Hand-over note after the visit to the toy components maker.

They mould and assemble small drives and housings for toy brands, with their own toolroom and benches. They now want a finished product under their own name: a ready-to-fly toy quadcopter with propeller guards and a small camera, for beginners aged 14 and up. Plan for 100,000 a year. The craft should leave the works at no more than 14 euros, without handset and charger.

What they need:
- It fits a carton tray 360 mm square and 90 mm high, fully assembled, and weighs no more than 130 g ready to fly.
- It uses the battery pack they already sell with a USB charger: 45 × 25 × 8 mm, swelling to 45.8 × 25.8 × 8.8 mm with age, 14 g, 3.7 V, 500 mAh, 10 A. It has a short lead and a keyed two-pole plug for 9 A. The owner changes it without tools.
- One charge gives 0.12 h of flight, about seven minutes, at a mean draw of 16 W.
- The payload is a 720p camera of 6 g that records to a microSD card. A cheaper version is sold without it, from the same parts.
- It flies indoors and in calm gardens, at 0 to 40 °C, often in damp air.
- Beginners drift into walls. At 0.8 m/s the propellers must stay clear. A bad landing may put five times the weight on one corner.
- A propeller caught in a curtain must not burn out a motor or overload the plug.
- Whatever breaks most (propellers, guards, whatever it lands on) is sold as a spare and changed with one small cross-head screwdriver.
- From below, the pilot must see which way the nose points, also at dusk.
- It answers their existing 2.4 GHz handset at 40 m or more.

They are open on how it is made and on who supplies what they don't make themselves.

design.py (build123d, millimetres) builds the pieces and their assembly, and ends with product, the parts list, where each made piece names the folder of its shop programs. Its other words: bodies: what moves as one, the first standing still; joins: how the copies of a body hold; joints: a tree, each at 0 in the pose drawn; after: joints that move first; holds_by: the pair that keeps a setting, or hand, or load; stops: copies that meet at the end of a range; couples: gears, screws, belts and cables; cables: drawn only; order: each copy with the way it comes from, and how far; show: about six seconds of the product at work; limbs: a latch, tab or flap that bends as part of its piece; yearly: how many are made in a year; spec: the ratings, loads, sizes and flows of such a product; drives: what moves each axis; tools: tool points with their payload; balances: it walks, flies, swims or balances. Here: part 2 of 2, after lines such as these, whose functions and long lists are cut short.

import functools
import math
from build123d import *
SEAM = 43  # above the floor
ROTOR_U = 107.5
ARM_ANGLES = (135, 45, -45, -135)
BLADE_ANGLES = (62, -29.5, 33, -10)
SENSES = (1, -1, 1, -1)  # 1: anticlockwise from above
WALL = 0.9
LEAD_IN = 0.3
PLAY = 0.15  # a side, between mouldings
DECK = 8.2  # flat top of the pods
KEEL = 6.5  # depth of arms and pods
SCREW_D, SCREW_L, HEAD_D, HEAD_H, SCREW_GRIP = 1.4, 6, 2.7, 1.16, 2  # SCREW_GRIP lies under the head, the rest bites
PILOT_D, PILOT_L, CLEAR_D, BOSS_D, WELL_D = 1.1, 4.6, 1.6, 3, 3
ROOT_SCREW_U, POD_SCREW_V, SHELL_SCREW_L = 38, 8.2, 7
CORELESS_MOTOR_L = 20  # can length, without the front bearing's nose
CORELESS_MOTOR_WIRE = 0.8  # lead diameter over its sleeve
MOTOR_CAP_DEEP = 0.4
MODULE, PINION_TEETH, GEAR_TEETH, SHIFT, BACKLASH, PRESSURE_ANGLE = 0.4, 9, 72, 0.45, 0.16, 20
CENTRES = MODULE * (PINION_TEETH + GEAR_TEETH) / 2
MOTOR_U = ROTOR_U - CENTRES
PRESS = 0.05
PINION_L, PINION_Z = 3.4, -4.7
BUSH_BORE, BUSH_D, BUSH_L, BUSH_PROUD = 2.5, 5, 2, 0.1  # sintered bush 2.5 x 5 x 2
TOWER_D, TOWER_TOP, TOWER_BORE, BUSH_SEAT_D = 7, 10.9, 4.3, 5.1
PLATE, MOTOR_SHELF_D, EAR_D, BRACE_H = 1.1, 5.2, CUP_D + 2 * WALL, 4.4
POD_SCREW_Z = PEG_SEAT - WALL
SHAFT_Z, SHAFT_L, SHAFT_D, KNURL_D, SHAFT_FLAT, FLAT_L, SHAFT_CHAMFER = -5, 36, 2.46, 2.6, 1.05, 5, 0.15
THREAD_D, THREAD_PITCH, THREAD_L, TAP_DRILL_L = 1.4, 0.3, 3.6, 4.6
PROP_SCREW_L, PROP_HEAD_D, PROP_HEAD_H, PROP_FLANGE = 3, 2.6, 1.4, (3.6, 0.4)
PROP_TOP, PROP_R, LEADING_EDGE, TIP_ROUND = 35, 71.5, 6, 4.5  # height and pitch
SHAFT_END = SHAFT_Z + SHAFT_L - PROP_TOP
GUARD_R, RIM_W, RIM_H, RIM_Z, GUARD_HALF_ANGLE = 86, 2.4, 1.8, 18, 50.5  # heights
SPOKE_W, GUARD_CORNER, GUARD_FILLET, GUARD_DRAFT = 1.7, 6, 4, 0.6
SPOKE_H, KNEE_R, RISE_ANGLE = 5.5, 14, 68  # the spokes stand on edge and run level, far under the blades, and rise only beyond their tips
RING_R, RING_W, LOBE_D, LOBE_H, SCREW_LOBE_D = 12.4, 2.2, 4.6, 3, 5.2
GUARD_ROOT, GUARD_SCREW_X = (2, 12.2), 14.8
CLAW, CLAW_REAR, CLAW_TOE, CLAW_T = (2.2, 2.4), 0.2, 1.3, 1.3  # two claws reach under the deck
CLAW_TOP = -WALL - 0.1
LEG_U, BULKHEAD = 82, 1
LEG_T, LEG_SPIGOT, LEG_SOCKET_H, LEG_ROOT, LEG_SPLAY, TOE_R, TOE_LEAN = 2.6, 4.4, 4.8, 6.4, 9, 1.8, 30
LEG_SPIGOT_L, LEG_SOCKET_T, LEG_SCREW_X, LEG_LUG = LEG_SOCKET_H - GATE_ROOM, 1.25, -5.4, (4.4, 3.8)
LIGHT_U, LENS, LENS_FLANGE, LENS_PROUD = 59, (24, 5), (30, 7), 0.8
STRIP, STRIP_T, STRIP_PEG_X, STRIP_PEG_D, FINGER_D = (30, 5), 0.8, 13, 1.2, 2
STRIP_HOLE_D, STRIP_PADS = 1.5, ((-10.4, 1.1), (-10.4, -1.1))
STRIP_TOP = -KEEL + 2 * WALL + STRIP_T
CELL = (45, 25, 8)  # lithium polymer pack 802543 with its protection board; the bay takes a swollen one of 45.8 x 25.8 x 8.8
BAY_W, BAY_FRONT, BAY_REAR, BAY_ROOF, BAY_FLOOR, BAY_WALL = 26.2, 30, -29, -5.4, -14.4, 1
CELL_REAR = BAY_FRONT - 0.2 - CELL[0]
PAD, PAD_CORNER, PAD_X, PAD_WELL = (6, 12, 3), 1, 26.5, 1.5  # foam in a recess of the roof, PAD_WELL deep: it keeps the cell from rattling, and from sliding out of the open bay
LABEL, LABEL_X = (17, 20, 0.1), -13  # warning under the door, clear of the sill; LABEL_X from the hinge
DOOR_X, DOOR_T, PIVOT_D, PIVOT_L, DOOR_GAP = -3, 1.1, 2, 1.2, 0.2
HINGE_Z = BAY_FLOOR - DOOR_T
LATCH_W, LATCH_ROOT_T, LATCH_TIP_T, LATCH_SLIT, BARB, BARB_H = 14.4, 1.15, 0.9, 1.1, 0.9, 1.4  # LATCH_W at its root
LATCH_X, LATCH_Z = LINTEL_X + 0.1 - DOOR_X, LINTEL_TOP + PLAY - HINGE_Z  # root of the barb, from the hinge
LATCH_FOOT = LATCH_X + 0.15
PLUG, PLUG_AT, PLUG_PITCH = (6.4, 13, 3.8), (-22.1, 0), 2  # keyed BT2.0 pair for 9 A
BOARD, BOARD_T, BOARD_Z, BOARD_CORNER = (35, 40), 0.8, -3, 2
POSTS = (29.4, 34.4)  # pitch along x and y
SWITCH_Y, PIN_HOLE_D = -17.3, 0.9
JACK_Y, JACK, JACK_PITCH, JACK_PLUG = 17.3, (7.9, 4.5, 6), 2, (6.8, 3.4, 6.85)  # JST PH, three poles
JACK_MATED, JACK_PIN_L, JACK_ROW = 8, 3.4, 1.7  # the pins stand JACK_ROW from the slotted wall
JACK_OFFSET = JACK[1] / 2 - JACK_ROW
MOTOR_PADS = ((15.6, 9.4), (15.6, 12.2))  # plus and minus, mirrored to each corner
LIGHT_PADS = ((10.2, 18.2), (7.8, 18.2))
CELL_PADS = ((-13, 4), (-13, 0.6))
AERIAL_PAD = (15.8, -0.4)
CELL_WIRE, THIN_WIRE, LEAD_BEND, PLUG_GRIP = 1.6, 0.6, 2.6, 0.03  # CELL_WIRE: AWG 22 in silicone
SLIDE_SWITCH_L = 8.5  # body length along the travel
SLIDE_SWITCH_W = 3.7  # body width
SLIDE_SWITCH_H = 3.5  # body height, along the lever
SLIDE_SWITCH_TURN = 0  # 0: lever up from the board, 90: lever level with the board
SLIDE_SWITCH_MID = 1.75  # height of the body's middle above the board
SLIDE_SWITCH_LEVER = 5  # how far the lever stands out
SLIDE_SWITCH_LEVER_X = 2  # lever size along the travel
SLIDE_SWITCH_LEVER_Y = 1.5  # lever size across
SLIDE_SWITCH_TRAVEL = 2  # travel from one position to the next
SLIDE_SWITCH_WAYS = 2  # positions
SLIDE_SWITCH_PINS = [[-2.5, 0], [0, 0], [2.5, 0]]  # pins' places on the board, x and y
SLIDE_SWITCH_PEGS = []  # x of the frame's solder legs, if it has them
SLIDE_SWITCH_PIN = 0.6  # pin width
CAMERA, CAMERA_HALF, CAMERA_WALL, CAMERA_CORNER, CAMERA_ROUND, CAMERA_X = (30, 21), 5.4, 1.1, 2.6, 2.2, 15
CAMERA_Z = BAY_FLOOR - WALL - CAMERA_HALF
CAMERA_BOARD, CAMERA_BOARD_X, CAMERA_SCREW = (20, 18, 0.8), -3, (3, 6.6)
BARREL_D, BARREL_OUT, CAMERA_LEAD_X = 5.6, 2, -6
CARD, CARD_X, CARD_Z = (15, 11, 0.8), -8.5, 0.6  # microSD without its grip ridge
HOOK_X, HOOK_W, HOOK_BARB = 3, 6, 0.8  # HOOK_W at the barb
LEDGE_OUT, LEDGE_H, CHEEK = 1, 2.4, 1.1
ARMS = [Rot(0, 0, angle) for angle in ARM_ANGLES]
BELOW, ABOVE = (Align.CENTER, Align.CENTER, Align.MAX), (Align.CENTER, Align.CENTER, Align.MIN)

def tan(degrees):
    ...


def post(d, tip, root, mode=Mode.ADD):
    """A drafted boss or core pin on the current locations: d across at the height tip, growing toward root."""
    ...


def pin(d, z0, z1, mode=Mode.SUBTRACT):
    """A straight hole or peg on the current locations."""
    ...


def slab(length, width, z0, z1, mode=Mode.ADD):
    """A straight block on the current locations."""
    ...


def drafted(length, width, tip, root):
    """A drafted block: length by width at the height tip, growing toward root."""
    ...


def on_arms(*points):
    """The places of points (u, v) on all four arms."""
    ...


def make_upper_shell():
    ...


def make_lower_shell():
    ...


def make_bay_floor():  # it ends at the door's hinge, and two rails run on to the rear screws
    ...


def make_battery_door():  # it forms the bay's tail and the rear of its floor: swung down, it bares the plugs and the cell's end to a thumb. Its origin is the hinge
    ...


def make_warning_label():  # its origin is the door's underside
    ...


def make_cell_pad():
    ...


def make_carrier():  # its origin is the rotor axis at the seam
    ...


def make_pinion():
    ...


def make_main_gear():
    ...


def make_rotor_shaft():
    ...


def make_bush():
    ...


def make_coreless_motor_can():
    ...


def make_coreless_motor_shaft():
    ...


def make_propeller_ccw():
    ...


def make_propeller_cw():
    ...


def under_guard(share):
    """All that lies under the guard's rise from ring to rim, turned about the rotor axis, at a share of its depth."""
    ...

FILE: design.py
def make_guard():
    over, under, top = under_guard(1), under_guard(0), RIM_Z + 2 * RIM_H
    root, corner = Vector(*GUARD_ROOT), Vector(GUARD_R - RIM_W / 2, 0).rotate(Axis.Z, GUARD_HALF_ANGLE)
    way, spread = (corner - root).normalized(), top * tan(GUARD_DRAFT)

    def fan(across):
        a = root + Vector(-way.Y, way.X) * across
        b = a + way * 2 * GUARD_R
        return (a.X, a.Y), (a.X, -a.Y), (b.X, -b.Y), (b.X, b.Y)

    with BuildPart() as guard:
        with BuildSketch() as outline:
            Circle(GUARD_R + spread)
            Polygon(*fan(SPOKE_W / 2), align=None, mode=Mode.INTERSECT)
            fillet(outline.vertices().filter_by(lambda v: GUARD_R / 2 < abs(v.Y)), GUARD_CORNER)
        extrude(amount=top, taper=GUARD_DRAFT)
        with BuildSketch(Plane.XY.offset(top)) as windows:
            Circle(GUARD_R - RIM_W)
            Polygon(*fan(spread - SPOKE_W / 2), align=None, mode=Mode.INTERSECT)
            Circle(RING_R + RING_W / 2 - spread, mode=Mode.SUBTRACT)
            Rectangle(2 * GUARD_R, SPOKE_W - 2 * spread, mode=Mode.SUBTRACT)
            fillet(windows.vertices().filter_by(lambda v: math.hypot(v.X, v.Y) > GUARD_R / 2), GUARD_FILLET)
        extrude(amount=-top, taper=GUARD_DRAFT, mode=Mode.SUBTRACT)
        post(2 * RING_R - RING_W, 0, top, Mode.SUBTRACT)
        with Locations((GUARD_SCREW_X, 0)):
            post(SCREW_LOBE_D, SPOKE_H, 0)
        add(over, mode=Mode.INTERSECT)
        add(under, mode=Mode.SUBTRACT)
        with BuildSketch():
            with Locations(GUARD_ROOT, (GUARD_ROOT[0], -GUARD_ROOT[1])):
                Circle(LOBE_D / 2)
            with Locations((CLAW_REAR, 0)):
                Rectangle(LOBE_D, GUARD_R, align=(Align.MAX, Align.CENTER), mode=Mode.SUBTRACT)
        extrude(amount=LOBE_H)
        with BuildSketch(*[Plane.XZ.offset(side * GUARD_ROOT[1]) for side in (1, -1)]):  # claws with a lead-in
            with Locations((CLAW_REAR, 0)):
                Polygon((0, 0), (0, CLAW_TOP), (2 * LEAD_IN - CLAW_TOE, CLAW_TOP), (-CLAW_TOE, CLAW_TOP - LEAD_IN), (-CLAW_TOE, CLAW_TOP - CLAW_T),
                        (CLAW[0] - LEAD_IN, CLAW_TOP - CLAW_T), (CLAW[0], CLAW_TOP - CLAW_T + LEAD_IN), (CLAW[0], 0), align=None)
        extrude(amount=CLAW[1] / 2, both=True)
        with Locations((GUARD_SCREW_X, 0)):
            pin(CLEAR_D, 0, SPOKE_H)
            post(WELL_D, SCREW_GRIP, SPOKE_H, Mode.SUBTRACT)
    return guard.part


def make_leg():  # its origin is the mouth of its socket
    drop = SEAM - KEEL - LEG_SOCKET_H - TOE_R
    with BuildPart() as leg:
        with BuildSketch(Plane.XZ):
            with BuildLine():
                toe = CenterArc((LEG_SPLAY, -drop), TOE_R, 180 + TOE_LEAN, 180)
                TangentArc(toe @ 0, (-LEG_ROOT / 2, 0), tangent=-(toe % 0))
                TangentArc(toe @ 1, (LEG_ROOT / 2, 0), tangent=toe % 1)
                Line((-LEG_ROOT / 2, 0), (LEG_ROOT / 2, 0))
            make_face()
        extrude(amount=(LEG_T + PRESS) / 2, both=True)
        fillet(leg.edges().filter_by(lambda edge: edge.geom_type == GeomType.CIRCLE and edge.center().Z < -1), 0.8)
        slab(LEG_SPIGOT + PRESS, LEG_T + PRESS, 0, LEG_SPIGOT_L)
        chamfer(leg.edges().group_by(Axis.Z)[-1], 0.4)
        with Locations((-LEG_ROOT / 2 - LEG_LUG[0] / 2 + 0.5, 0)):  # lug for the screw, slotted along the mould's pull
            slab(LEG_LUG[0] + 1, LEG_LUG[1], 0, -SCREW_GRIP)
        with BuildSketch():
            with Locations((LEG_SCREW_X, LEG_LUG[1] / 2)):
                SlotCenterToCenter(LEG_LUG[1], CLEAR_D, rotation=90)
        extrude(amount=-SCREW_GRIP, mode=Mode.SUBTRACT)
    return leg.part


# ---- Lights, boards and supply

def make_lens():  # its origin is the floor of the arm
    with BuildPart() as lens:
        with BuildSketch():
            SlotOverall(LENS[0] - 2 * PLAY, LENS[1] - 2 * PLAY)
        extrude(amount=-WALL - LENS_PROUD)
        fillet(lens.edges().group_by(Axis.Z)[0], LENS_PROUD)
        with BuildSketch():
            SlotOverall(*LENS_FLANGE)
        extrude(amount=WALL)
        with BuildSketch(Plane.XY.offset(WALL)):
            SlotOverall(LENS[0] - 2 * PLAY - 2 * WALL, LENS[1] - 2 * PLAY - 2 * WALL)
        extrude(amount=-WALL - LENS_PROUD, mode=Mode.SUBTRACT)
        with GridLocations(2 * STRIP_PEG_X, 0, 2, 1):  # these pegs locate the light board, and reach up to the seam
            post(STRIP_PEG_D, KEEL - WALL, WALL)
    return lens.part


def make_light_board():
    with BuildPart() as board:
        with BuildSketch():
            Rectangle(*STRIP)
            with GridLocations(2 * STRIP_PEG_X, 0, 2, 1):
                Circle(STRIP_HOLE_D / 2, mode=Mode.SUBTRACT)
        extrude(amount=STRIP_T)
    return board.part


def make_flight_board():
    with BuildPart() as board:
        with BuildSketch():
            RectangleRounded(*BOARD, BOARD_CORNER)
            with GridLocations(*POSTS, 2, 2):
                Circle(CLEAR_D / 2, mode=Mode.SUBTRACT)
            with Locations(*[(x, SWITCH_Y) for x, _ in SLIDE_SWITCH_PINS], *[(k * JACK_PITCH, JACK_Y) for k in (-1, 0, 1)]):
                Circle(PIN_HOLE_D / 2, mode=Mode.SUBTRACT)
        extrude(amount=BOARD_T)
    return board.part


def make_slide_switch_body():
    run = SLIDE_SWITCH_TRAVEL * (SLIDE_SWITCH_WAYS - 1)
    with BuildPart() as body:
        with Locations(Location((0, 0, SLIDE_SWITCH_MID), (SLIDE_SWITCH_TURN, 0, 0))):
            Box(SLIDE_SWITCH_L - 0.4, SLIDE_SWITCH_W - 0.4, SLIDE_SWITCH_H)  # base
            with Locations((0, 0, 0.4)):
                Box(SLIDE_SWITCH_L, SLIDE_SWITCH_W, SLIDE_SWITCH_H - 0.8)  # steel frame folded round it
            with Locations((0, 0, SLIDE_SWITCH_H / 2)):
                Box(SLIDE_SWITCH_LEVER_X + run + 0.2, SLIDE_SWITCH_LEVER_Y + 0.2, 2, mode=Mode.SUBTRACT)
        with Locations(*[(x, y, -1.2) for x, y in SLIDE_SWITCH_PINS]):
            Box(SLIDE_SWITCH_PIN, 0.4, 4)
        for x in SLIDE_SWITCH_PEGS:
            with Locations((x, 0, -1)):
                Box(0.3, 1.1, 4)
    return body.part


def make_slide_switch_lever():
    with BuildPart() as lever:  # drawn at the -x end of its travel
        with Locations(Location((-SLIDE_SWITCH_TRAVEL * (SLIDE_SWITCH_WAYS - 1) / 2, 0, SLIDE_SWITCH_MID), (SLIDE_SWITCH_TURN, 0, 0))):
            with Locations((0, 0, SLIDE_SWITCH_H / 2 - 0.95)):
                Box(SLIDE_SWITCH_LEVER_X, SLIDE_SWITCH_LEVER_Y, SLIDE_SWITCH_LEVER + 0.95, align=(Align.CENTER, Align.CENTER, Align.MIN))
    return lever.part


def make_camera_socket():  # hangs under the board; its origin is the middle pin
    with BuildPart() as socket:
        with Locations((0, JACK_OFFSET)):
            slab(*JACK[:2], 0, -JACK[2])
            slab(JACK_PLUG[0] - PLUG_GRIP, JACK_PLUG[1] - PLUG_GRIP, JACK_PLUG[2] - JACK_MATED, -JACK[2], Mode.SUBTRACT)
        with Locations((0, -JACK_ROW)):  # keyway
            slab(2.2, 2, -3, -JACK[2], Mode.SUBTRACT)
        with GridLocations(JACK_PITCH, 0, 3, 1):
            slab(0.5, 0.5, 0, JACK_PIN_L)
    return socket.part


def make_camera_plug():
    with BuildPart() as plug:
        with Locations((0, JACK_OFFSET)):
            slab(*JACK_PLUG[:2], JACK_PLUG[2] - JACK_MATED, -JACK_MATED)
            slab(*JACK[:2], 1 - JACK_MATED, -JACK_MATED)
            with Locations((0, -JACK_PLUG[1] / 2)):  # key
                slab(2, 1, -3.2, 0.5 - JACK_MATED)
    return plug.part


def make_cell():
    with BuildPart() as cell:
        slab(*CELL[:2], 0, CELL[2])
        fillet(cell.edges().filter_by(Axis.X), 2)
        chamfer(cell.faces().sort_by(Axis.X)[-1].edges(), 0.4)
    return cell.part


def make_battery_socket():
    width, length, high = PLUG
    with BuildPart() as socket:
        with Locations((0, -2)):
            slab(width, length - 4, 0, high)
        with Locations((0, 0.5)):
            slab(width - 1.2 - PLUG_GRIP, 4, 0.6, high - 0.6, Mode.SUBTRACT)
            slab(1.2, 4, high - 1, high, Mode.SUBTRACT)  # keyway
    return socket.part


def make_battery_plug():
    width, length, high = PLUG
    with BuildPart() as plug:
        with Locations((0, length / 2 - 2)):
            slab(width, 4, 0, high)
        with Locations((0, 0.5)):
            slab(width - 1.2, 4, 0.6, high - 0.6)
            slab(1, 4, high - 1, high)  # key
    return plug.part


# ---- Camera

def camera_cup(wall):
    """Half the camera's case, upward from its seam, or with wall the room inside it."""
    with BuildPart() as cup:
        with BuildSketch():
            RectangleRounded(CAMERA[0] - 2 * wall, CAMERA[1] - 2 * wall, CAMERA_CORNER - wall)
        extrude(amount=CAMERA_HALF - wall, taper=1)
        fillet(cup.edges().group_by(Axis.Z)[-1], CAMERA_ROUND - wall)
    return cup.part


CAMERA_SCREWS = (CAMERA_SCREW, (CAMERA_SCREW[0], -CAMERA_SCREW[1]))


def make_camera_top():
    outside, room = camera_cup(0), camera_cup(CAMERA_WALL)
    with BuildPart() as case:
        add(outside)
        add(room, mode=Mode.SUBTRACT)
        with Locations(*CAMERA_SCREWS):
            post(BOSS_D, CAMERA_BOARD[2] / 2, CAMERA_HALF - WALL / 2)
            pin(PILOT_D, 0, CAMERA_HALF - CAMERA_WALL)
        with Locations((CAMERA[0] / 2, 0)):
            Cylinder(BARREL_D / 2 + PLAY, 4, rotation=(0, 90, 0), mode=Mode.SUBTRACT)
        with Locations((-CAMERA[0] / 2, 0)):  # card slot
            slab(4, CARD[1] + 0.6, 0, CARD_Z + CARD[2] + 0.3, Mode.SUBTRACT)
        with Locations((CAMERA_LEAD_X, CAMERA[1] / 2)):  # notch for the lead
            slab(2 * JACK_PITCH + 1.4, 4, 0, 1.4, Mode.SUBTRACT)
    return case.part


def make_camera_bottom():
    outside, room, seat = camera_cup(0).mirror(Plane.XY), camera_cup(CAMERA_WALL).mirror(Plane.XY), -CAMERA_BOARD[2] / 2
    with BuildPart() as case:
        with Locations((HOOK_X, 0)):  # ledges for the clips' barbs, with a cheek on either side
            add(drafted(HOOK_W + 3 * PLAY + 2 * CHEEK, CAMERA[1] + 2 * LEDGE_OUT - 0.1, -LEDGE_H - 1, 0))
            slab(HOOK_W + 3 * PLAY, 2 * CAMERA[1], -LEDGE_H, -CAMERA_HALF, Mode.SUBTRACT)
        add(outside)
        add(room, mode=Mode.SUBTRACT)
        with Locations(*CAMERA_SCREWS):
            post(WELL_D + 2 * WALL, seat, WALL / 2 - CAMERA_HALF)
            post(WELL_D, seat - SCREW_GRIP, -CAMERA_HALF, Mode.SUBTRACT)
            pin(CLEAR_D, 0, -CAMERA_HALF)
        with Locations((CAMERA[0] / 2, 0)):
            Cylinder(BARREL_D / 2 + PLAY, 4, rotation=(0, 90, 0), mode=Mode.SUBTRACT)
    return case.part


def make_camera_module():
    length, width, thick = CAMERA_BOARD
    front = CAMERA_BOARD_X + length / 2
    with BuildPart() as module:
        with Locations((CAMERA_BOARD_X, 0)):
            slab(length, width, -thick / 2, thick / 2)
        with Locations(*CAMERA_SCREWS):
            pin(CLEAR_D, -thick, thick)
        with Locations((front + 2, 0)):  # sensor and lens holder
            Box(5, 6.6, 6.6)
        with Locations(Location((front, 0, 0), (0, 90, 0))):
            pin(BARREL_D, 0, CAMERA[0] / 2 + BARREL_OUT - front, Mode.ADD)
            pin(BARREL_D - 2, CAMERA[0] / 2 + BARREL_OUT - front - 0.6, CAMERA[0])
        with Locations((CARD_X + 2.5, 0)):  # card socket
            slab(CARD[0] - 3, CARD[1] + 1.2, thick / 2, CARD_Z + CARD[2] + 0.3)
        with Locations((CARD_X, 0)):
            slab(CARD[0], CARD[1] - PLUG_GRIP, CARD_Z, CARD_Z + CARD[2], Mode.SUBTRACT)
        with Locations((-3, 0)):  # processor under epoxy
            pin(7, -thick / 2, -1.3, Mode.ADD)
        with Locations((-10, 4)):  # memory
            slab(4, 5, -thick / 2, -1.8)
        with Locations((-10, -5)):  # microphone
            pin(4, -thick / 2, -1.9, Mode.ADD)
    return module.part


def make_card():
    with BuildPart() as card:
        slab(*CARD[:2], 0, CARD[2])
        fillet(card.edges().filter_by(Axis.Z), 0.6)
    return card.part


# ---- Screws

def pan_screw(d, length, head_d, head_h, tip_d, point):
    with BuildPart() as screw:
        pin(head_d, 0, head_h, Mode.ADD)
        fillet(screw.edges().group_by(Axis.Z)[-1], 0.45)
        with PolarLocations(0, 2, 0, 180):  # cross recess
            slab(head_d * 0.55, 0.35, head_h * 0.35, head_h, Mode.SUBTRACT)
        pin(d, point - length, 0, Mode.ADD)
        with Locations((0, 0, -length)):
            Cone(tip_d / 2, d / 2, point, align=ABOVE)
    return screw.part


def make_screw():
    return pan_screw(SCREW_D, SCREW_L, HEAD_D, HEAD_H, 0.3, 1.1)


def make_shell_screw():
    return pan_screw(SCREW_D, SHELL_SCREW_L, HEAD_D, HEAD_H, 0.3, 1.1)


def make_propeller_screw():
    plain = pan_screw(THREAD_D, PROP_SCREW_L, PROP_HEAD_D, PROP_HEAD_H, THREAD_D - THREAD_PITCH, 0.15)
    with BuildPart() as screw:
        add(plain)
        pin(PROP_FLANGE[0], 0, PROP_FLANGE[1], Mode.ADD)
    return screw.part


# ---- Places
BODY = Pos(0, 0, SEAM)
FLIP = Rot(180, 0, 0)
PODS = [BODY * arm * Pos(ROTOR_U, 0) for arm in ARMS]
ROTORS = [Pos(pod.position) * Rot(0, 0, angle) for pod, angle in zip(PODS, BLADE_ANGLES)]
MOTORS = [pod * Pos(-CENTRES, 0) for pod in PODS]
LEGS = [BODY * arm * Pos(LEG_U, 0, -KEEL - LEG_SOCKET_H) for arm in ARMS]
LIGHTS = [BODY * arm * Pos(LIGHT_U, 0) for arm in ARMS]
PLUGS = BODY * Pos(*PLUG_AT, BAY_FLOOR) * Rot(0, 0, 180)
CASE = BODY * Pos(CAMERA_X, 0, CAMERA_Z)
CORNERS = [(x * POSTS[0] / 2, y * POSTS[1] / 2) for x in (1, -1) for y in (1, -1)]

if __name__ == "__main__":
    carrier, bush, can, motor_shaft, pinion, gear, shaft = make_carrier(), make_bush(), make_coreless_motor_can(), make_coreless_motor_shaft(), make_pinion(), make_main_gear(), make_rotor_shaft()
    ccw, cw, guard, leg, lens, strip = make_propeller_ccw(), make_propeller_cw(), make_guard(), make_leg(), make_lens(), make_light_board()
    screw, shell_screw, propeller_screw = make_screw(), make_shell_screw(), make_propeller_screw()
    assembly = Compound(children=[
        BODY * make_lower_shell(),  # Lower shell-1
        BODY * make_upper_shell(),  # Upper shell-1
        BODY * Pos(0, 0, BAY_FLOOR) * make_bay_floor(),  # Bay floor-1
        BODY * Pos(DOOR_X, 0, HINGE_Z) * make_battery_door(),  # Battery door-1
        BODY * Pos(DOOR_X + LABEL_X, 0, HINGE_Z) * make_warning_label(),  # Warning label-1
        *[pod * carrier for pod in PODS],  # Motor carrier
        *[pod * Pos(0, 0, z) * bush for pod in PODS for z in (-PLATE - BUSH_PROUD, TOWER_TOP + BUSH_PROUD - BUSH_L)],  # Bush
        *[place * FLIP * can for place in MOTORS],  # Motor can
        *[place * FLIP * motor_shaft for place in MOTORS],  # Motor shaft
        *[place * Pos(0, 0, PINION_Z) * pinion for place in MOTORS],  # Pinion
        *[pod * Pos(0, 0, SHAFT_Z) * Rot(0, 0, 180 / GEAR_TEETH) * gear for pod in PODS],  # Main gear
        *[rotor * Pos(0, 0, SHAFT_Z) * shaft for rotor in ROTORS],  # Rotor shaft
        ROTORS[0] * Pos(0, 0, PROP_TOP) * ccw,  # White propeller CCW-1
        ROTORS[1] * Pos(0, 0, PROP_TOP) * cw,  # Black propeller CW-1
        ROTORS[2] * Pos(0, 0, PROP_TOP) * ccw,  # Black propeller CCW-1
        ROTORS[3] * Pos(0, 0, PROP_TOP) * cw,  # White propeller CW-1
        *[rotor * Pos(0, 0, PROP_TOP + SHAFT_END) * propeller_screw for rotor in ROTORS],  # Propeller screw
        *[pod * Pos(0, 0, DECK) * guard for pod in PODS],  # Guard
        *[place * leg for place in LEGS],  # Leg
        *[place * Pos(0, 0, WALL - KEEL) * lens for place in LIGHTS],  # Light lens
        *[LIGHTS[k] * Pos(0, 0, STRIP_TOP) * FLIP * strip for k in (1, 2)],  # Green light board
        *[LIGHTS[k] * Pos(0, 0, STRIP_TOP) * FLIP * strip for k in (0, 3)],  # Red light board
        BODY * Pos(0, 0, BOARD_Z) * make_flight_board(),  # Flight board-1
        BODY * Pos(0, SWITCH_Y, BOARD_Z) * FLIP * make_slide_switch_body(),  # Power switch body-1
        BODY * Pos(0, SWITCH_Y, BOARD_Z) * FLIP * make_slide_switch_lever(),  # Power switch lever-1
        BODY * Pos(0, JACK_Y, BOARD_Z) * make_camera_socket(),  # Camera socket-1
        BODY * Pos(0, JACK_Y, BOARD_Z) * make_camera_plug(),  # Camera plug-1
        BODY * Pos(CELL_REAR + CELL[0] / 2, 0, BAY_FLOOR) * make_cell(),  # Battery-1
        BODY * Pos(PAD_X, 0, BAY_ROOF + PAD_WELL - PAD[2]) * make_cell_pad(),  # Cell pad-1
        PLUGS * make_battery_socket(),  # Battery socket-1
        PLUGS * make_battery_plug(),  # Battery plug-1
        CASE * make_camera_top(),  # Camera top-1
        CASE * make_camera_bottom(),  # Camera bottom-1
        CASE * make_camera_module(),  # Camera module-1
        CASE * Pos(CARD_X, 0, CARD_Z) * make_card(),  # Memory card-1
        *[BODY * place * Pos(0, 0, -SCREW_GRIP) * FLIP * shell_screw for place in on_arms((ROOT_SCREW_U, 0))],  # Shell screw
        *[BODY * place * Pos(0, 0, POD_SCREW_Z) * FLIP * shell_screw for place in on_arms((MOTOR_U, POD_SCREW_V), (MOTOR_U, -POD_SCREW_V))],  # Shell screw
        *[pod * Pos(GUARD_SCREW_X, 0, DECK + SCREW_GRIP) * screw for pod in PODS],  # Guard screw
        *[place * Pos(LEG_SCREW_X, 0, -SCREW_GRIP) * FLIP * screw for place in LEGS],  # Leg screw
        *[BODY * Pos(x, y, BOARD_Z + BOARD_T) * screw for x, y in CORNERS],  # Board screw
        *[BODY * Pos(x, y, BAY_FLOOR - WALL) * FLIP * screw for x, y in CORNERS],  # Floor screw
        *[CASE * Pos(x, y, -CAMERA_BOARD[2] / 2 - SCREW_GRIP) * FLIP * screw for x, y in CAMERA_SCREWS],  # Camera screw
    ])


# ---- Wiring

def lead(d, colour, *points):
    """A wire on the frame through points, each (place, direction) with heights from the seam."""
    return {"d": d, "finish": colour + " plastic", "through": [["frame", [round(c, 2) for c in Vector(at) + Vector(0, 0, SEAM)], [round(c, 3) for c in Vector(way).normalized()]] for at, way in points]}


def corner_pads(angle):
    """The pads of the arm at this angle on the flight board: plus and minus of its motor, plus and minus of its light."""
    sx, sy = (int(math.copysign(1, turn(math.radians(angle)))) for turn in (math.cos, math.sin))
    return [(sx * x, sy * y) for x, y in (*MOTOR_PADS, *LIGHT_PADS[::sx * sy])]


def arm_leads(angle, sense):
    """One arm's motor pair and light pair, from their loads to the flight board."""
    up, down, inward, top, rear = (0, 0, 1), (0, 0, -1), (-1, 0, 0), BOARD_Z + BOARD_T, CORELESS_MOTOR_L - MOTOR_CAP_DEEP
    pads, outward, hand = corner_pads(angle), Vector(1, 0).rotate(Axis.Z, angle), 1 if angle % 180 == 45 else -1

    def along(*points):
        return [tuple(Vector(u, v * hand, z).rotate(Axis.Z, angle) for u, v, z in point) for point in points]

    def landing(x, y, radius):
        return [(Vector(x, y, top + radius) + outward * radius, -outward), ((x, y, top), down)]

    leads = []
    for v, pad, colour in zip((-0.6, 0.6), pads[:2], ("white", "black") if sense > 0 else ("red", "blue")):
        route = along(((MOTOR_U, v, rear), up), ((MOTOR_U - LEAD_BEND, v, rear + LEAD_BEND), inward), ((MOTOR_U - 2 * LEAD_BEND, v, rear), down), ((MOTOR_U - 2 * LEAD_BEND, v, 4), down),
                      ((LEG_U - LEG_SPIGOT, v, -2), inward), ((LIGHT_U + STRIP_PEG_X, v - 2.4, -1.6), inward), ((ROOT_SCREW_U, v - 4.4, 1), inward))
        leads.append(lead(CORELESS_MOTOR_WIRE, colour, *route, *landing(*pad, 3)))
    for (x, y), pad, colour in zip(STRIP_PADS, pads[2:], ("red", "green")):
        u, v = LIGHT_U + x, -y * hand
        route = along(((u, v, STRIP_TOP), up), ((u - 1.5, v + 3.4, 0.2), (-1, 1, 0.1)), ((ROOT_SCREW_U, v / 2 + 5, 1), inward))
        leads.append(lead(THIN_WIRE, colour, *route, *landing(*pad, 2.6)))
    return leads


def supply_leads():
    """The cell's lead and the socket's, each about 35 long and looped up through the hatch, so that the plugs pull out of the open bay; the camera's lead; the aerial."""
    leads, level, top, end, bend = [], BAY_FLOOR + PLUG[2] / 2, BOARD_Z + BOARD_T, PLUG[1] / 2, 3.2 * CELL_WIRE
    for side, (x, y), colour in zip((1, -1), CELL_PADS, ("red", "black")):
        lane = PLUG_AT[0] + side * PLUG_PITCH / 2
        turn = CELL_REAR - lane
        leads.append(lead(CELL_WIRE, colour, ((CELL_REAR, 1 + turn, BAY_FLOOR + CELL[2] * 0.75), (-1, 0, 0)), ((lane, 1, level + bend + 2), (0, -1, 0.5)), ((lane, -end, level + 2 * bend), (0, -1, 0)),
                          ((lane, -end - bend, level + bend), (0, 0, -1)), ((lane, -end, level), (0, 1, 0))))
        run = Vector(x - lane, y - end - bend)
        leads.append(lead(CELL_WIRE, colour, ((lane, end, level), (0, 1, 0)), ((lane, end + bend, level + bend), (0, 0, 1)), ((lane, end + bend, top), (0, 0, 1)),
                          (Vector(lane, end + bend, top + run.length / 2) + run / 2, run), ((x, y, top), (0, 0, -1))))
    for k, colour in zip((-1, 0, 1), ("red", "yellow", "black")):
        x, z = CAMERA_X + CAMERA_LEAD_X + k * JACK_PITCH, CAMERA_Z + CAMERA_BOARD[2] / 2 + 0.3
        leads.append(lead(THIN_WIRE, colour, ((x, CAMERA_BOARD[1] / 2 - 1.5, z), (0, 1, 0)), ((x, CAMERA[1] / 2 + 2, z), (0, 1, 0)), ((x - 4.5, JACK_Y, z + 1), (-1, 0, 0.6)),
                          ((k * JACK_PITCH, JACK_Y, BOARD_Z - JACK_MATED), (0, 0, 1))))
    x, y = AERIAL_PAD
    return leads + [lead(THIN_WIRE, "white", ((x, y, top), (0, 0, 1)), ((x - 5, y, top + 7), (-1, 0, 0)), ((x - 26, y, top + 7), (-1, 0, 0)))]


def made(folder, material, finish):
    return {"folder": folder, "material": material, "finish": finish}


def bought(name, material, finish, grams, **more):
    return {"bought": name, "material": material, "finish": finish, "grams": grams, **more}


def place(location, z=0):
    return [round(c, 3) for c in (location * Pos(0, 0, z)).position]


def copies(name, numbers):
    return [f"{name}-{n}" for n in numbers]


def drive_steps(n):
    """Drive n is built aside: bushes, then the geared shaft from below and the motor from above."""
    return {"group": f"drive {n}", "steps": [
        {"put": [f"Motor carrier-{n}"]},
        {"put": [f"Bush-{2 * n - 1}"], "from": DOWN, "travel": 6},
        {"put": [f"Bush-{2 * n}"], "from": UP, "travel": 6},
        {"put": [f"@geared shaft {n}"], "from": DOWN, "travel": SHAFT_L + 3},
        {"put": [f"@motor {n}"], "from": UP, "travel": 20}]}


UP, DOWN, FOUR = [0, 0, 1], [0, 0, -1], range(1, 5)
WHITE, BLACK = "#f0efea plastic", "#1c1b1a plastic"
PROPELLERS = ["White propeller CCW-1", "Black propeller CW-1", "Black propeller CCW-1", "White propeller CW-1"]
STRIPS = ["Red light board-1", "Green light board-1", "Green light board-2", "Red light board-2"]
MOTOR = "coreless motor 7 x 20, shaft 1, 3.7 V, 48000 rpm"
SLIDE_SWITCH = "slide switch SPDT, 8.5 x 3.7, 2 mm travel, lever 5"
TAPPING = {"bought": f"TAPPING {SCREW_D}x{SCREW_L}", "finish": "blackened steel"}
LATCH_TURN = 7

product = {
    "name": "Toy camera quadcopter with propeller guards",
    "yearly": 100000,
    "pieces": {
        "Lower shell": made("lower_shell", "ABS", WHITE),
        "Upper shell": made("upper_shell", "ABS", WHITE),
        "Bay floor": made("bay_floor", "ABS", WHITE),
        "Battery door": made("battery_door", "ABS", WHITE),
        "Cell pad": made("cell_pad", "foam", "black foam"),
        "Motor carrier": made("carrier", "ABS", WHITE),
        "Pinion": made("pinion", "acetal (POM)", "white plastic"),
        "Main gear": made("main_gear", "acetal (POM)", "white plastic"),  # it keeps its size in damp air; its teeth get a film of PTFE grease
        "Rotor shaft": made("rotor_shaft", "cold-heading steel C10C", "nickel"),
        "White propeller CCW": made("propeller_ccw", "PP", WHITE),
        "Black propeller CCW": made("propeller_ccw", "PP", BLACK),
        "White propeller CW": made("propeller_cw", "PP", WHITE),
        "Black propeller CW": made("propeller_cw", "PP", BLACK),
        "Guard": made("guard", "PP", WHITE),
        "Leg": made("leg", "PP", WHITE),
        "Light lens": made("lens", "PS", "clear"),
        "Green light board": made("light_board_green", "FR4", "white"),
        "Red light board": made("light_board_red", "FR4", "white"),
        "Flight board": made("flight_board", "FR4", "blue"),
        "Camera top": made("camera_top", "ABS", WHITE),
        "Camera bottom": made("camera_bottom", "ABS", WHITE),
        "Motor can": bought(MOTOR, "steel, nickel plated", "nickel", 3.31),
        "Motor shaft": bought(MOTOR, "stainless steel", "steel", 0.18),
        "Bush": bought("sintered bronze bush 2.5 x 5 x 2", "sintered bronze SINT-A50, oil-soaked", "bronze", 0.19),
        "Power switch body": bought(SLIDE_SWITCH, "zinc steel", "zinc steel", 0.24),
        "Power switch lever": bought(SLIDE_SWITCH, "pom", "black plastic", 0.04),
        "Camera socket": bought("JST PH header B3B-PH-K, 3 poles, 2 A", "PA66", "white plastic", 0.17),
        "Camera plug": bought("JST PH plug PHR-3, 3 poles, 2 A", "PA66", "white plastic", 0.12),
        # The thermistor sits on the protection board, which cuts out by itself: the pack has two leads
        "Battery": bought("lithium polymer pack 802543, 3.7 V, 500 mAh, 20C, with protection board and thermistor", "cell in aluminium foil", "#1f3fd0 plastic", 14),
        "Battery socket": bought("battery socket BT2.0, 2 poles, 9 A", "PA66", "white plastic", 0.2),
        "Battery plug": bought("battery plug BT2.0, 2 poles, 9 A", "PA66", "white plastic", 0.2),
        "Camera module": bought("720p camera recorder module with lens, microphone and microSD socket, 3.7 V 0.5 W", "FR4", "black plastic", 2.2),
        "Memory card": bought("microSD card 4 GB", "epoxy", "black plastic", 0.25),
        "Warning label": bought("printed label 17 x 20, self-adhesive polyester film: keep fingers, hair and eyes away from the propellers", "polyester film", "#f2c417 plastic", 0.05),
        "Propeller screw": bought("washer head screw M1.4 x 3, flange 3.6, cross recess, with nylon locking patch", "steel", "blackened steel", 0.1,
                                  threads=[{"male": True, "d": THREAD_D, "pitch": THREAD_PITCH, "from": [0, 0, 0], "to": [0, 0, -PROP_SCREW_L]}]),
        "Shell screw": {**TAPPING, "bought": f"TAPPING {SCREW_D}x{SHELL_SCREW_L}"},
        **{name: TAPPING for name in ("Guard screw", "Leg screw", "Board screw", "Floor screw", "Camera screw")},
    },
    "bodies": {
        "frame": ["Lower shell-1"],
        **{f"rotor {n}": [PROPELLERS[n - 1], f"Rotor shaft-{n}", f"Main gear-{n}", f"Propeller screw-{n}"] for n in FOUR},
        **{f"armature {n}": [f"Motor shaft-{n}", f"Pinion-{n}"] for n in FOUR},
        "door": ["Battery door-1", "Warning label-1"],
        "switch lever": ["Power switch lever-1"],
    },
    "joins": [
        *[[f"Bush-{k}", f"Motor carrier-{(k + 1) // 2}", "press"] for k in range(1, 9)],
        *[[f"{a}-{n}", f"{b}-{n}", "press"] for n in FOUR for a, b in (("Motor can", "Motor carrier"), ("Pinion", "Motor shaft"), ("Main gear", "Rotor shaft"))],
        *[[f"Leg-{n}", "Lower shell-1", "press"] for n in FOUR],
        *[[f"Motor carrier-{n}", shell, "press"] for n in FOUR for shell in ("Lower shell-1", "Upper shell-1")],
        *[[strip, f"Light lens-{n}", "glue"] for n, strip in enumerate(STRIPS, 1)],  # a drop of silicone at each peg
        ["Power switch body-1", "Flight board-1", "solder"],
        ["Camera socket-1", "Flight board-1", "solder"],
        ["Camera plug-1", "Camera socket-1", "press"],
        ["Battery plug-1", "Battery socket-1", "press"],
        ["Memory card-1", "Camera module-1", "press"],
        ["Camera bottom-1", "Bay floor-1", "snap"],
        ["Cell pad-1", "Lower shell-1", "glue"],  # self-adhesive
        ["Warning label-1", "Battery door-1", "glue"],  # self-adhesive
        ["Battery-1", "Bay floor-1", "rests"],  # the shut door locks it in; in the open bay the pad, squeezed by a sixth, holds it with about 1.5 N
    ],
    "joints": [
        *[{"name": f"rotor {n}", "type": "hinge", "on": "frame", "moves": f"rotor {n}", "at": place(PODS[n - 1], DECK / 2), "axis": UP} for n in FOUR],
        *[{"name": f"motor {n}", "type": "hinge", "on": "frame", "moves": f"armature {n}", "at": place(MOTORS[n - 1]), "axis": UP} for n in FOUR],
        {"name": "door", "type": "hinge", "on": "frame", "moves": "door", "at": [DOOR_X, 0, SEAM + HINGE_Z], "axis": [0, -1, 0], "range": [0, 90], "after": {"latch": LATCH_TURN},
         "holds_by": ["Battery door-1", "Lower shell-1"]},
        {"name": "power", "type": "slide", "on": "frame", "moves": "switch lever", "at": [0, SWITCH_Y, SEAM + BOARD_Z - SLIDE_SWITCH_MID], "axis": [1, 0, 0], "range": [0, SLIDE_SWITCH_TRAVEL],
         "holds_by": ["Power switch lever-1", "Power switch body-1"]},
    ],
    "limbs": [{"name": "latch", "of": "Battery door-1", "box": [[LATCH_X - 2 * BARB, -(LATCH_W + LATCH_SLIT) / 2, DOOR_T + 0.1], [LATCH_FOOT + 2 * LATCH_ROOT_T, (LATCH_W + LATCH_SLIT) / 2, LATCH_Z + 2 * BARB_H]],
               "at": [DOOR_X + LATCH_FOOT + LATCH_ROOT_T / 2, 0, SEAM + BAY_FLOOR], "axis": [0, 1, 0], "range": [0, LATCH_TURN]}],
    "stops": [{"joint": "door", "at": 0, "between": ["Battery door-1", "Lower shell-1"]}, {"joint": "door", "at": 90, "between": ["Battery door-1", "Bay floor-1"]}],

    "couples": [{"follows": f"motor {n}", "drive": f"rotor {n}", "ratio": -GEAR_TEETH / PINION_TEETH, "between": [f"Pinion-{n}", f"Main gear-{n}"]} for n in FOUR],
    # A rotor hovers at 3,650 rpm and 4.2 mN m. Flat out it gives 45 gf at 4,500 rpm, 6.4 mN m and 1.4 A on 3.7 V, and 4,800 rpm on a fresh cell.
    "drives": [{"joint": f"rotor {n}", "by": [f"Motor can-{n}", f"Motor shaft-{n}"], "rated": 0.0042, "peak": 0.0064, "speed": 4800 * 6, "brake": False} for n in FOUR],
    "tools": [{"on": "Bay floor-1", "at": place(CASE), "payload_kg": 0.006}],
    "balances": True,
    # Rails. VBAT: the cell, 3.7 V, 3.3 to 4.5 A mean and 6 A flat out, through its own protection board, its 9 A plug and the AWG 22 pair to J1; it feeds the four motors.
    # VSW: VBAT behind the power switch, 0.3 A, for the regulator, the lights and the camera. +3V0: regulator U4, 40 mA, for controller U1, gyroscope U2, radio U3 and amplifier U5.
    # Motors 1 to 4: 1.4 A each, switched low by the MOSFETs Q1 to Q4, each by a 0.8 mm pair along its arm. Lights: 30 mA an arm, switched low by Q5, each by a 0.6 mm pair.
    # A motor has 0.66 ohm and would draw 5.6 A at rest. All four return through the shunt R10, which U1 reads through the amplifier U5 in each motor's own pulse: it ramps a start,
    # holds each motor to 2 A and all to 6.5 A, and stops all four when one has stayed at its limit for 0.2 s, until the throttle is closed.
    # Camera: three cores from socket J2 (VSW, shutter, ground). No brakes or encoders. With the switch off, the gates' pull-downs stop the motors.
    # Leads are soldered through the flight board, where a bead of silicone relieves them; the bead is not drawn
    "cables": [wire for angle, sense in zip(ARM_ANGLES, SENSES) for wire in arm_leads(angle, sense)] + supply_leads(),
    "order": [
        *[{"group": f"geared shaft {n}", "steps": [{"put": [f"Rotor shaft-{n}"]}, {"put": [f"Main gear-{n}"], "from": DOWN, "travel": 6}]} for n in FOUR],
        *[{"group": f"motor {n}", "steps": [{"put": [f"Motor can-{n}", f"Motor shaft-{n}"]}, {"put": [f"Pinion-{n}"], "from": DOWN, "travel": 6}]} for n in FOUR],
        *[drive_steps(n) for n in FOUR],
        {"group": "board", "steps": [{"put": ["Flight board-1"]}, {"put": ["Power switch body-1", "Power switch lever-1"], "from": DOWN, "travel": 5},
                                     {"put": ["Camera socket-1"], "from": DOWN, "travel": 5}]},
        {"group": "camera", "steps": [{"put": ["Camera top-1"]}, {"put": ["Camera module-1"], "from": DOWN, "travel": 8}, {"put": ["Camera bottom-1"], "from": DOWN, "travel": 8},
                                      {"put": copies("Camera screw", (1, 2)), "from": DOWN, "travel": 12}, {"put": ["Memory card-1"], "from": [-1, 0, 0], "travel": 18}]},
        {"group": "floor", "steps": [{"put": ["Bay floor-1"]}, {"put": ["Battery door-1"], "from": UP, "travel": 14},
                                     {"put": ["Warning label-1"], "from": DOWN, "travel": 12}]},
        *[{"group": f"light {n}", "steps": [{"put": [f"Light lens-{n}"]}, {"put": [strip], "from": UP, "travel": 8}]} for n, strip in enumerate(STRIPS, 1)],
        {"put": ["Lower shell-1"]},
        {"put": ["Cell pad-1"], "from": DOWN, "travel": 12},
        # Lights, motors and battery socket are soldered to the flight board on the bench, by their colours; this loom is then laid into the shell
        *[{"put": [f"@light {n}"], "from": UP, "travel": 12} for n in FOUR],
        *[{"put": [f"@drive {n}"], "from": UP, "travel": 12} for n in FOUR],
        {"put": ["@board"], "from": UP, "travel": 16},
        {"put": ["Battery socket-1"], "from": UP, "travel": 20},
        {"put": copies("Board screw", FOUR), "from": UP, "travel": 12},
        {"put": ["Upper shell-1"], "from": UP, "travel": 40},
        {"put": copies("Shell screw", range(1, 13)), "from": DOWN, "travel": 16},
        # The owner's cell goes in last, through the open door; here it is laid in before the floor
        {"put": ["Battery-1"], "from": DOWN, "travel": 12},
        {"put": ["Battery plug-1"], "path": [[0, -4.2, 0], [0, 0, -12]]},
        {"put": ["@floor"], "from": DOWN, "travel": 16},
        {"put": copies("Floor screw", FOUR), "from": DOWN, "travel": 12},
        {"put": ["@camera"], "from": DOWN, "travel": 10},
        {"put": ["Camera plug-1"], "from": DOWN, "travel": 16},
        {"put": copies("Leg", FOUR), "from": DOWN, "travel": 8},
        {"put": copies("Leg screw", FOUR), "from": DOWN, "travel": 12},
        *[{"put": [f"Guard-{n}"], "path": [place(ARMS[n - 1] * Pos(CLAW_TOE + 0.05, 0)), [0, 0, 25]]} for n in FOUR],
        {"put": copies("Guard screw", FOUR), "from": UP, "travel": 25},
        {"put": PROPELLERS, "from": UP, "travel": 25},
        {"put": copies("Propeller screw", FOUR), "from": UP, "travel": 12},
    ],
    "show": [
        {"move": {"power": SLIDE_SWITCH_TRAVEL}, "seconds": 0.5},
        {"light": True, "seconds": 0.5},
        {"move": {f"rotor {n}": 360 * SENSES[n - 1] for n in FOUR}, "seconds": 1.5, "steady": True},
        {"move": {f"rotor {n}": 2520 * SENSES[n - 1] for n in FOUR}, "seconds": 3.5, "steady": True},
    ],
    "spec": {"size": [320, 320, None], "grams": 104, "volts": 3.7, "watts": 16, "run_hours": 0.12},
}
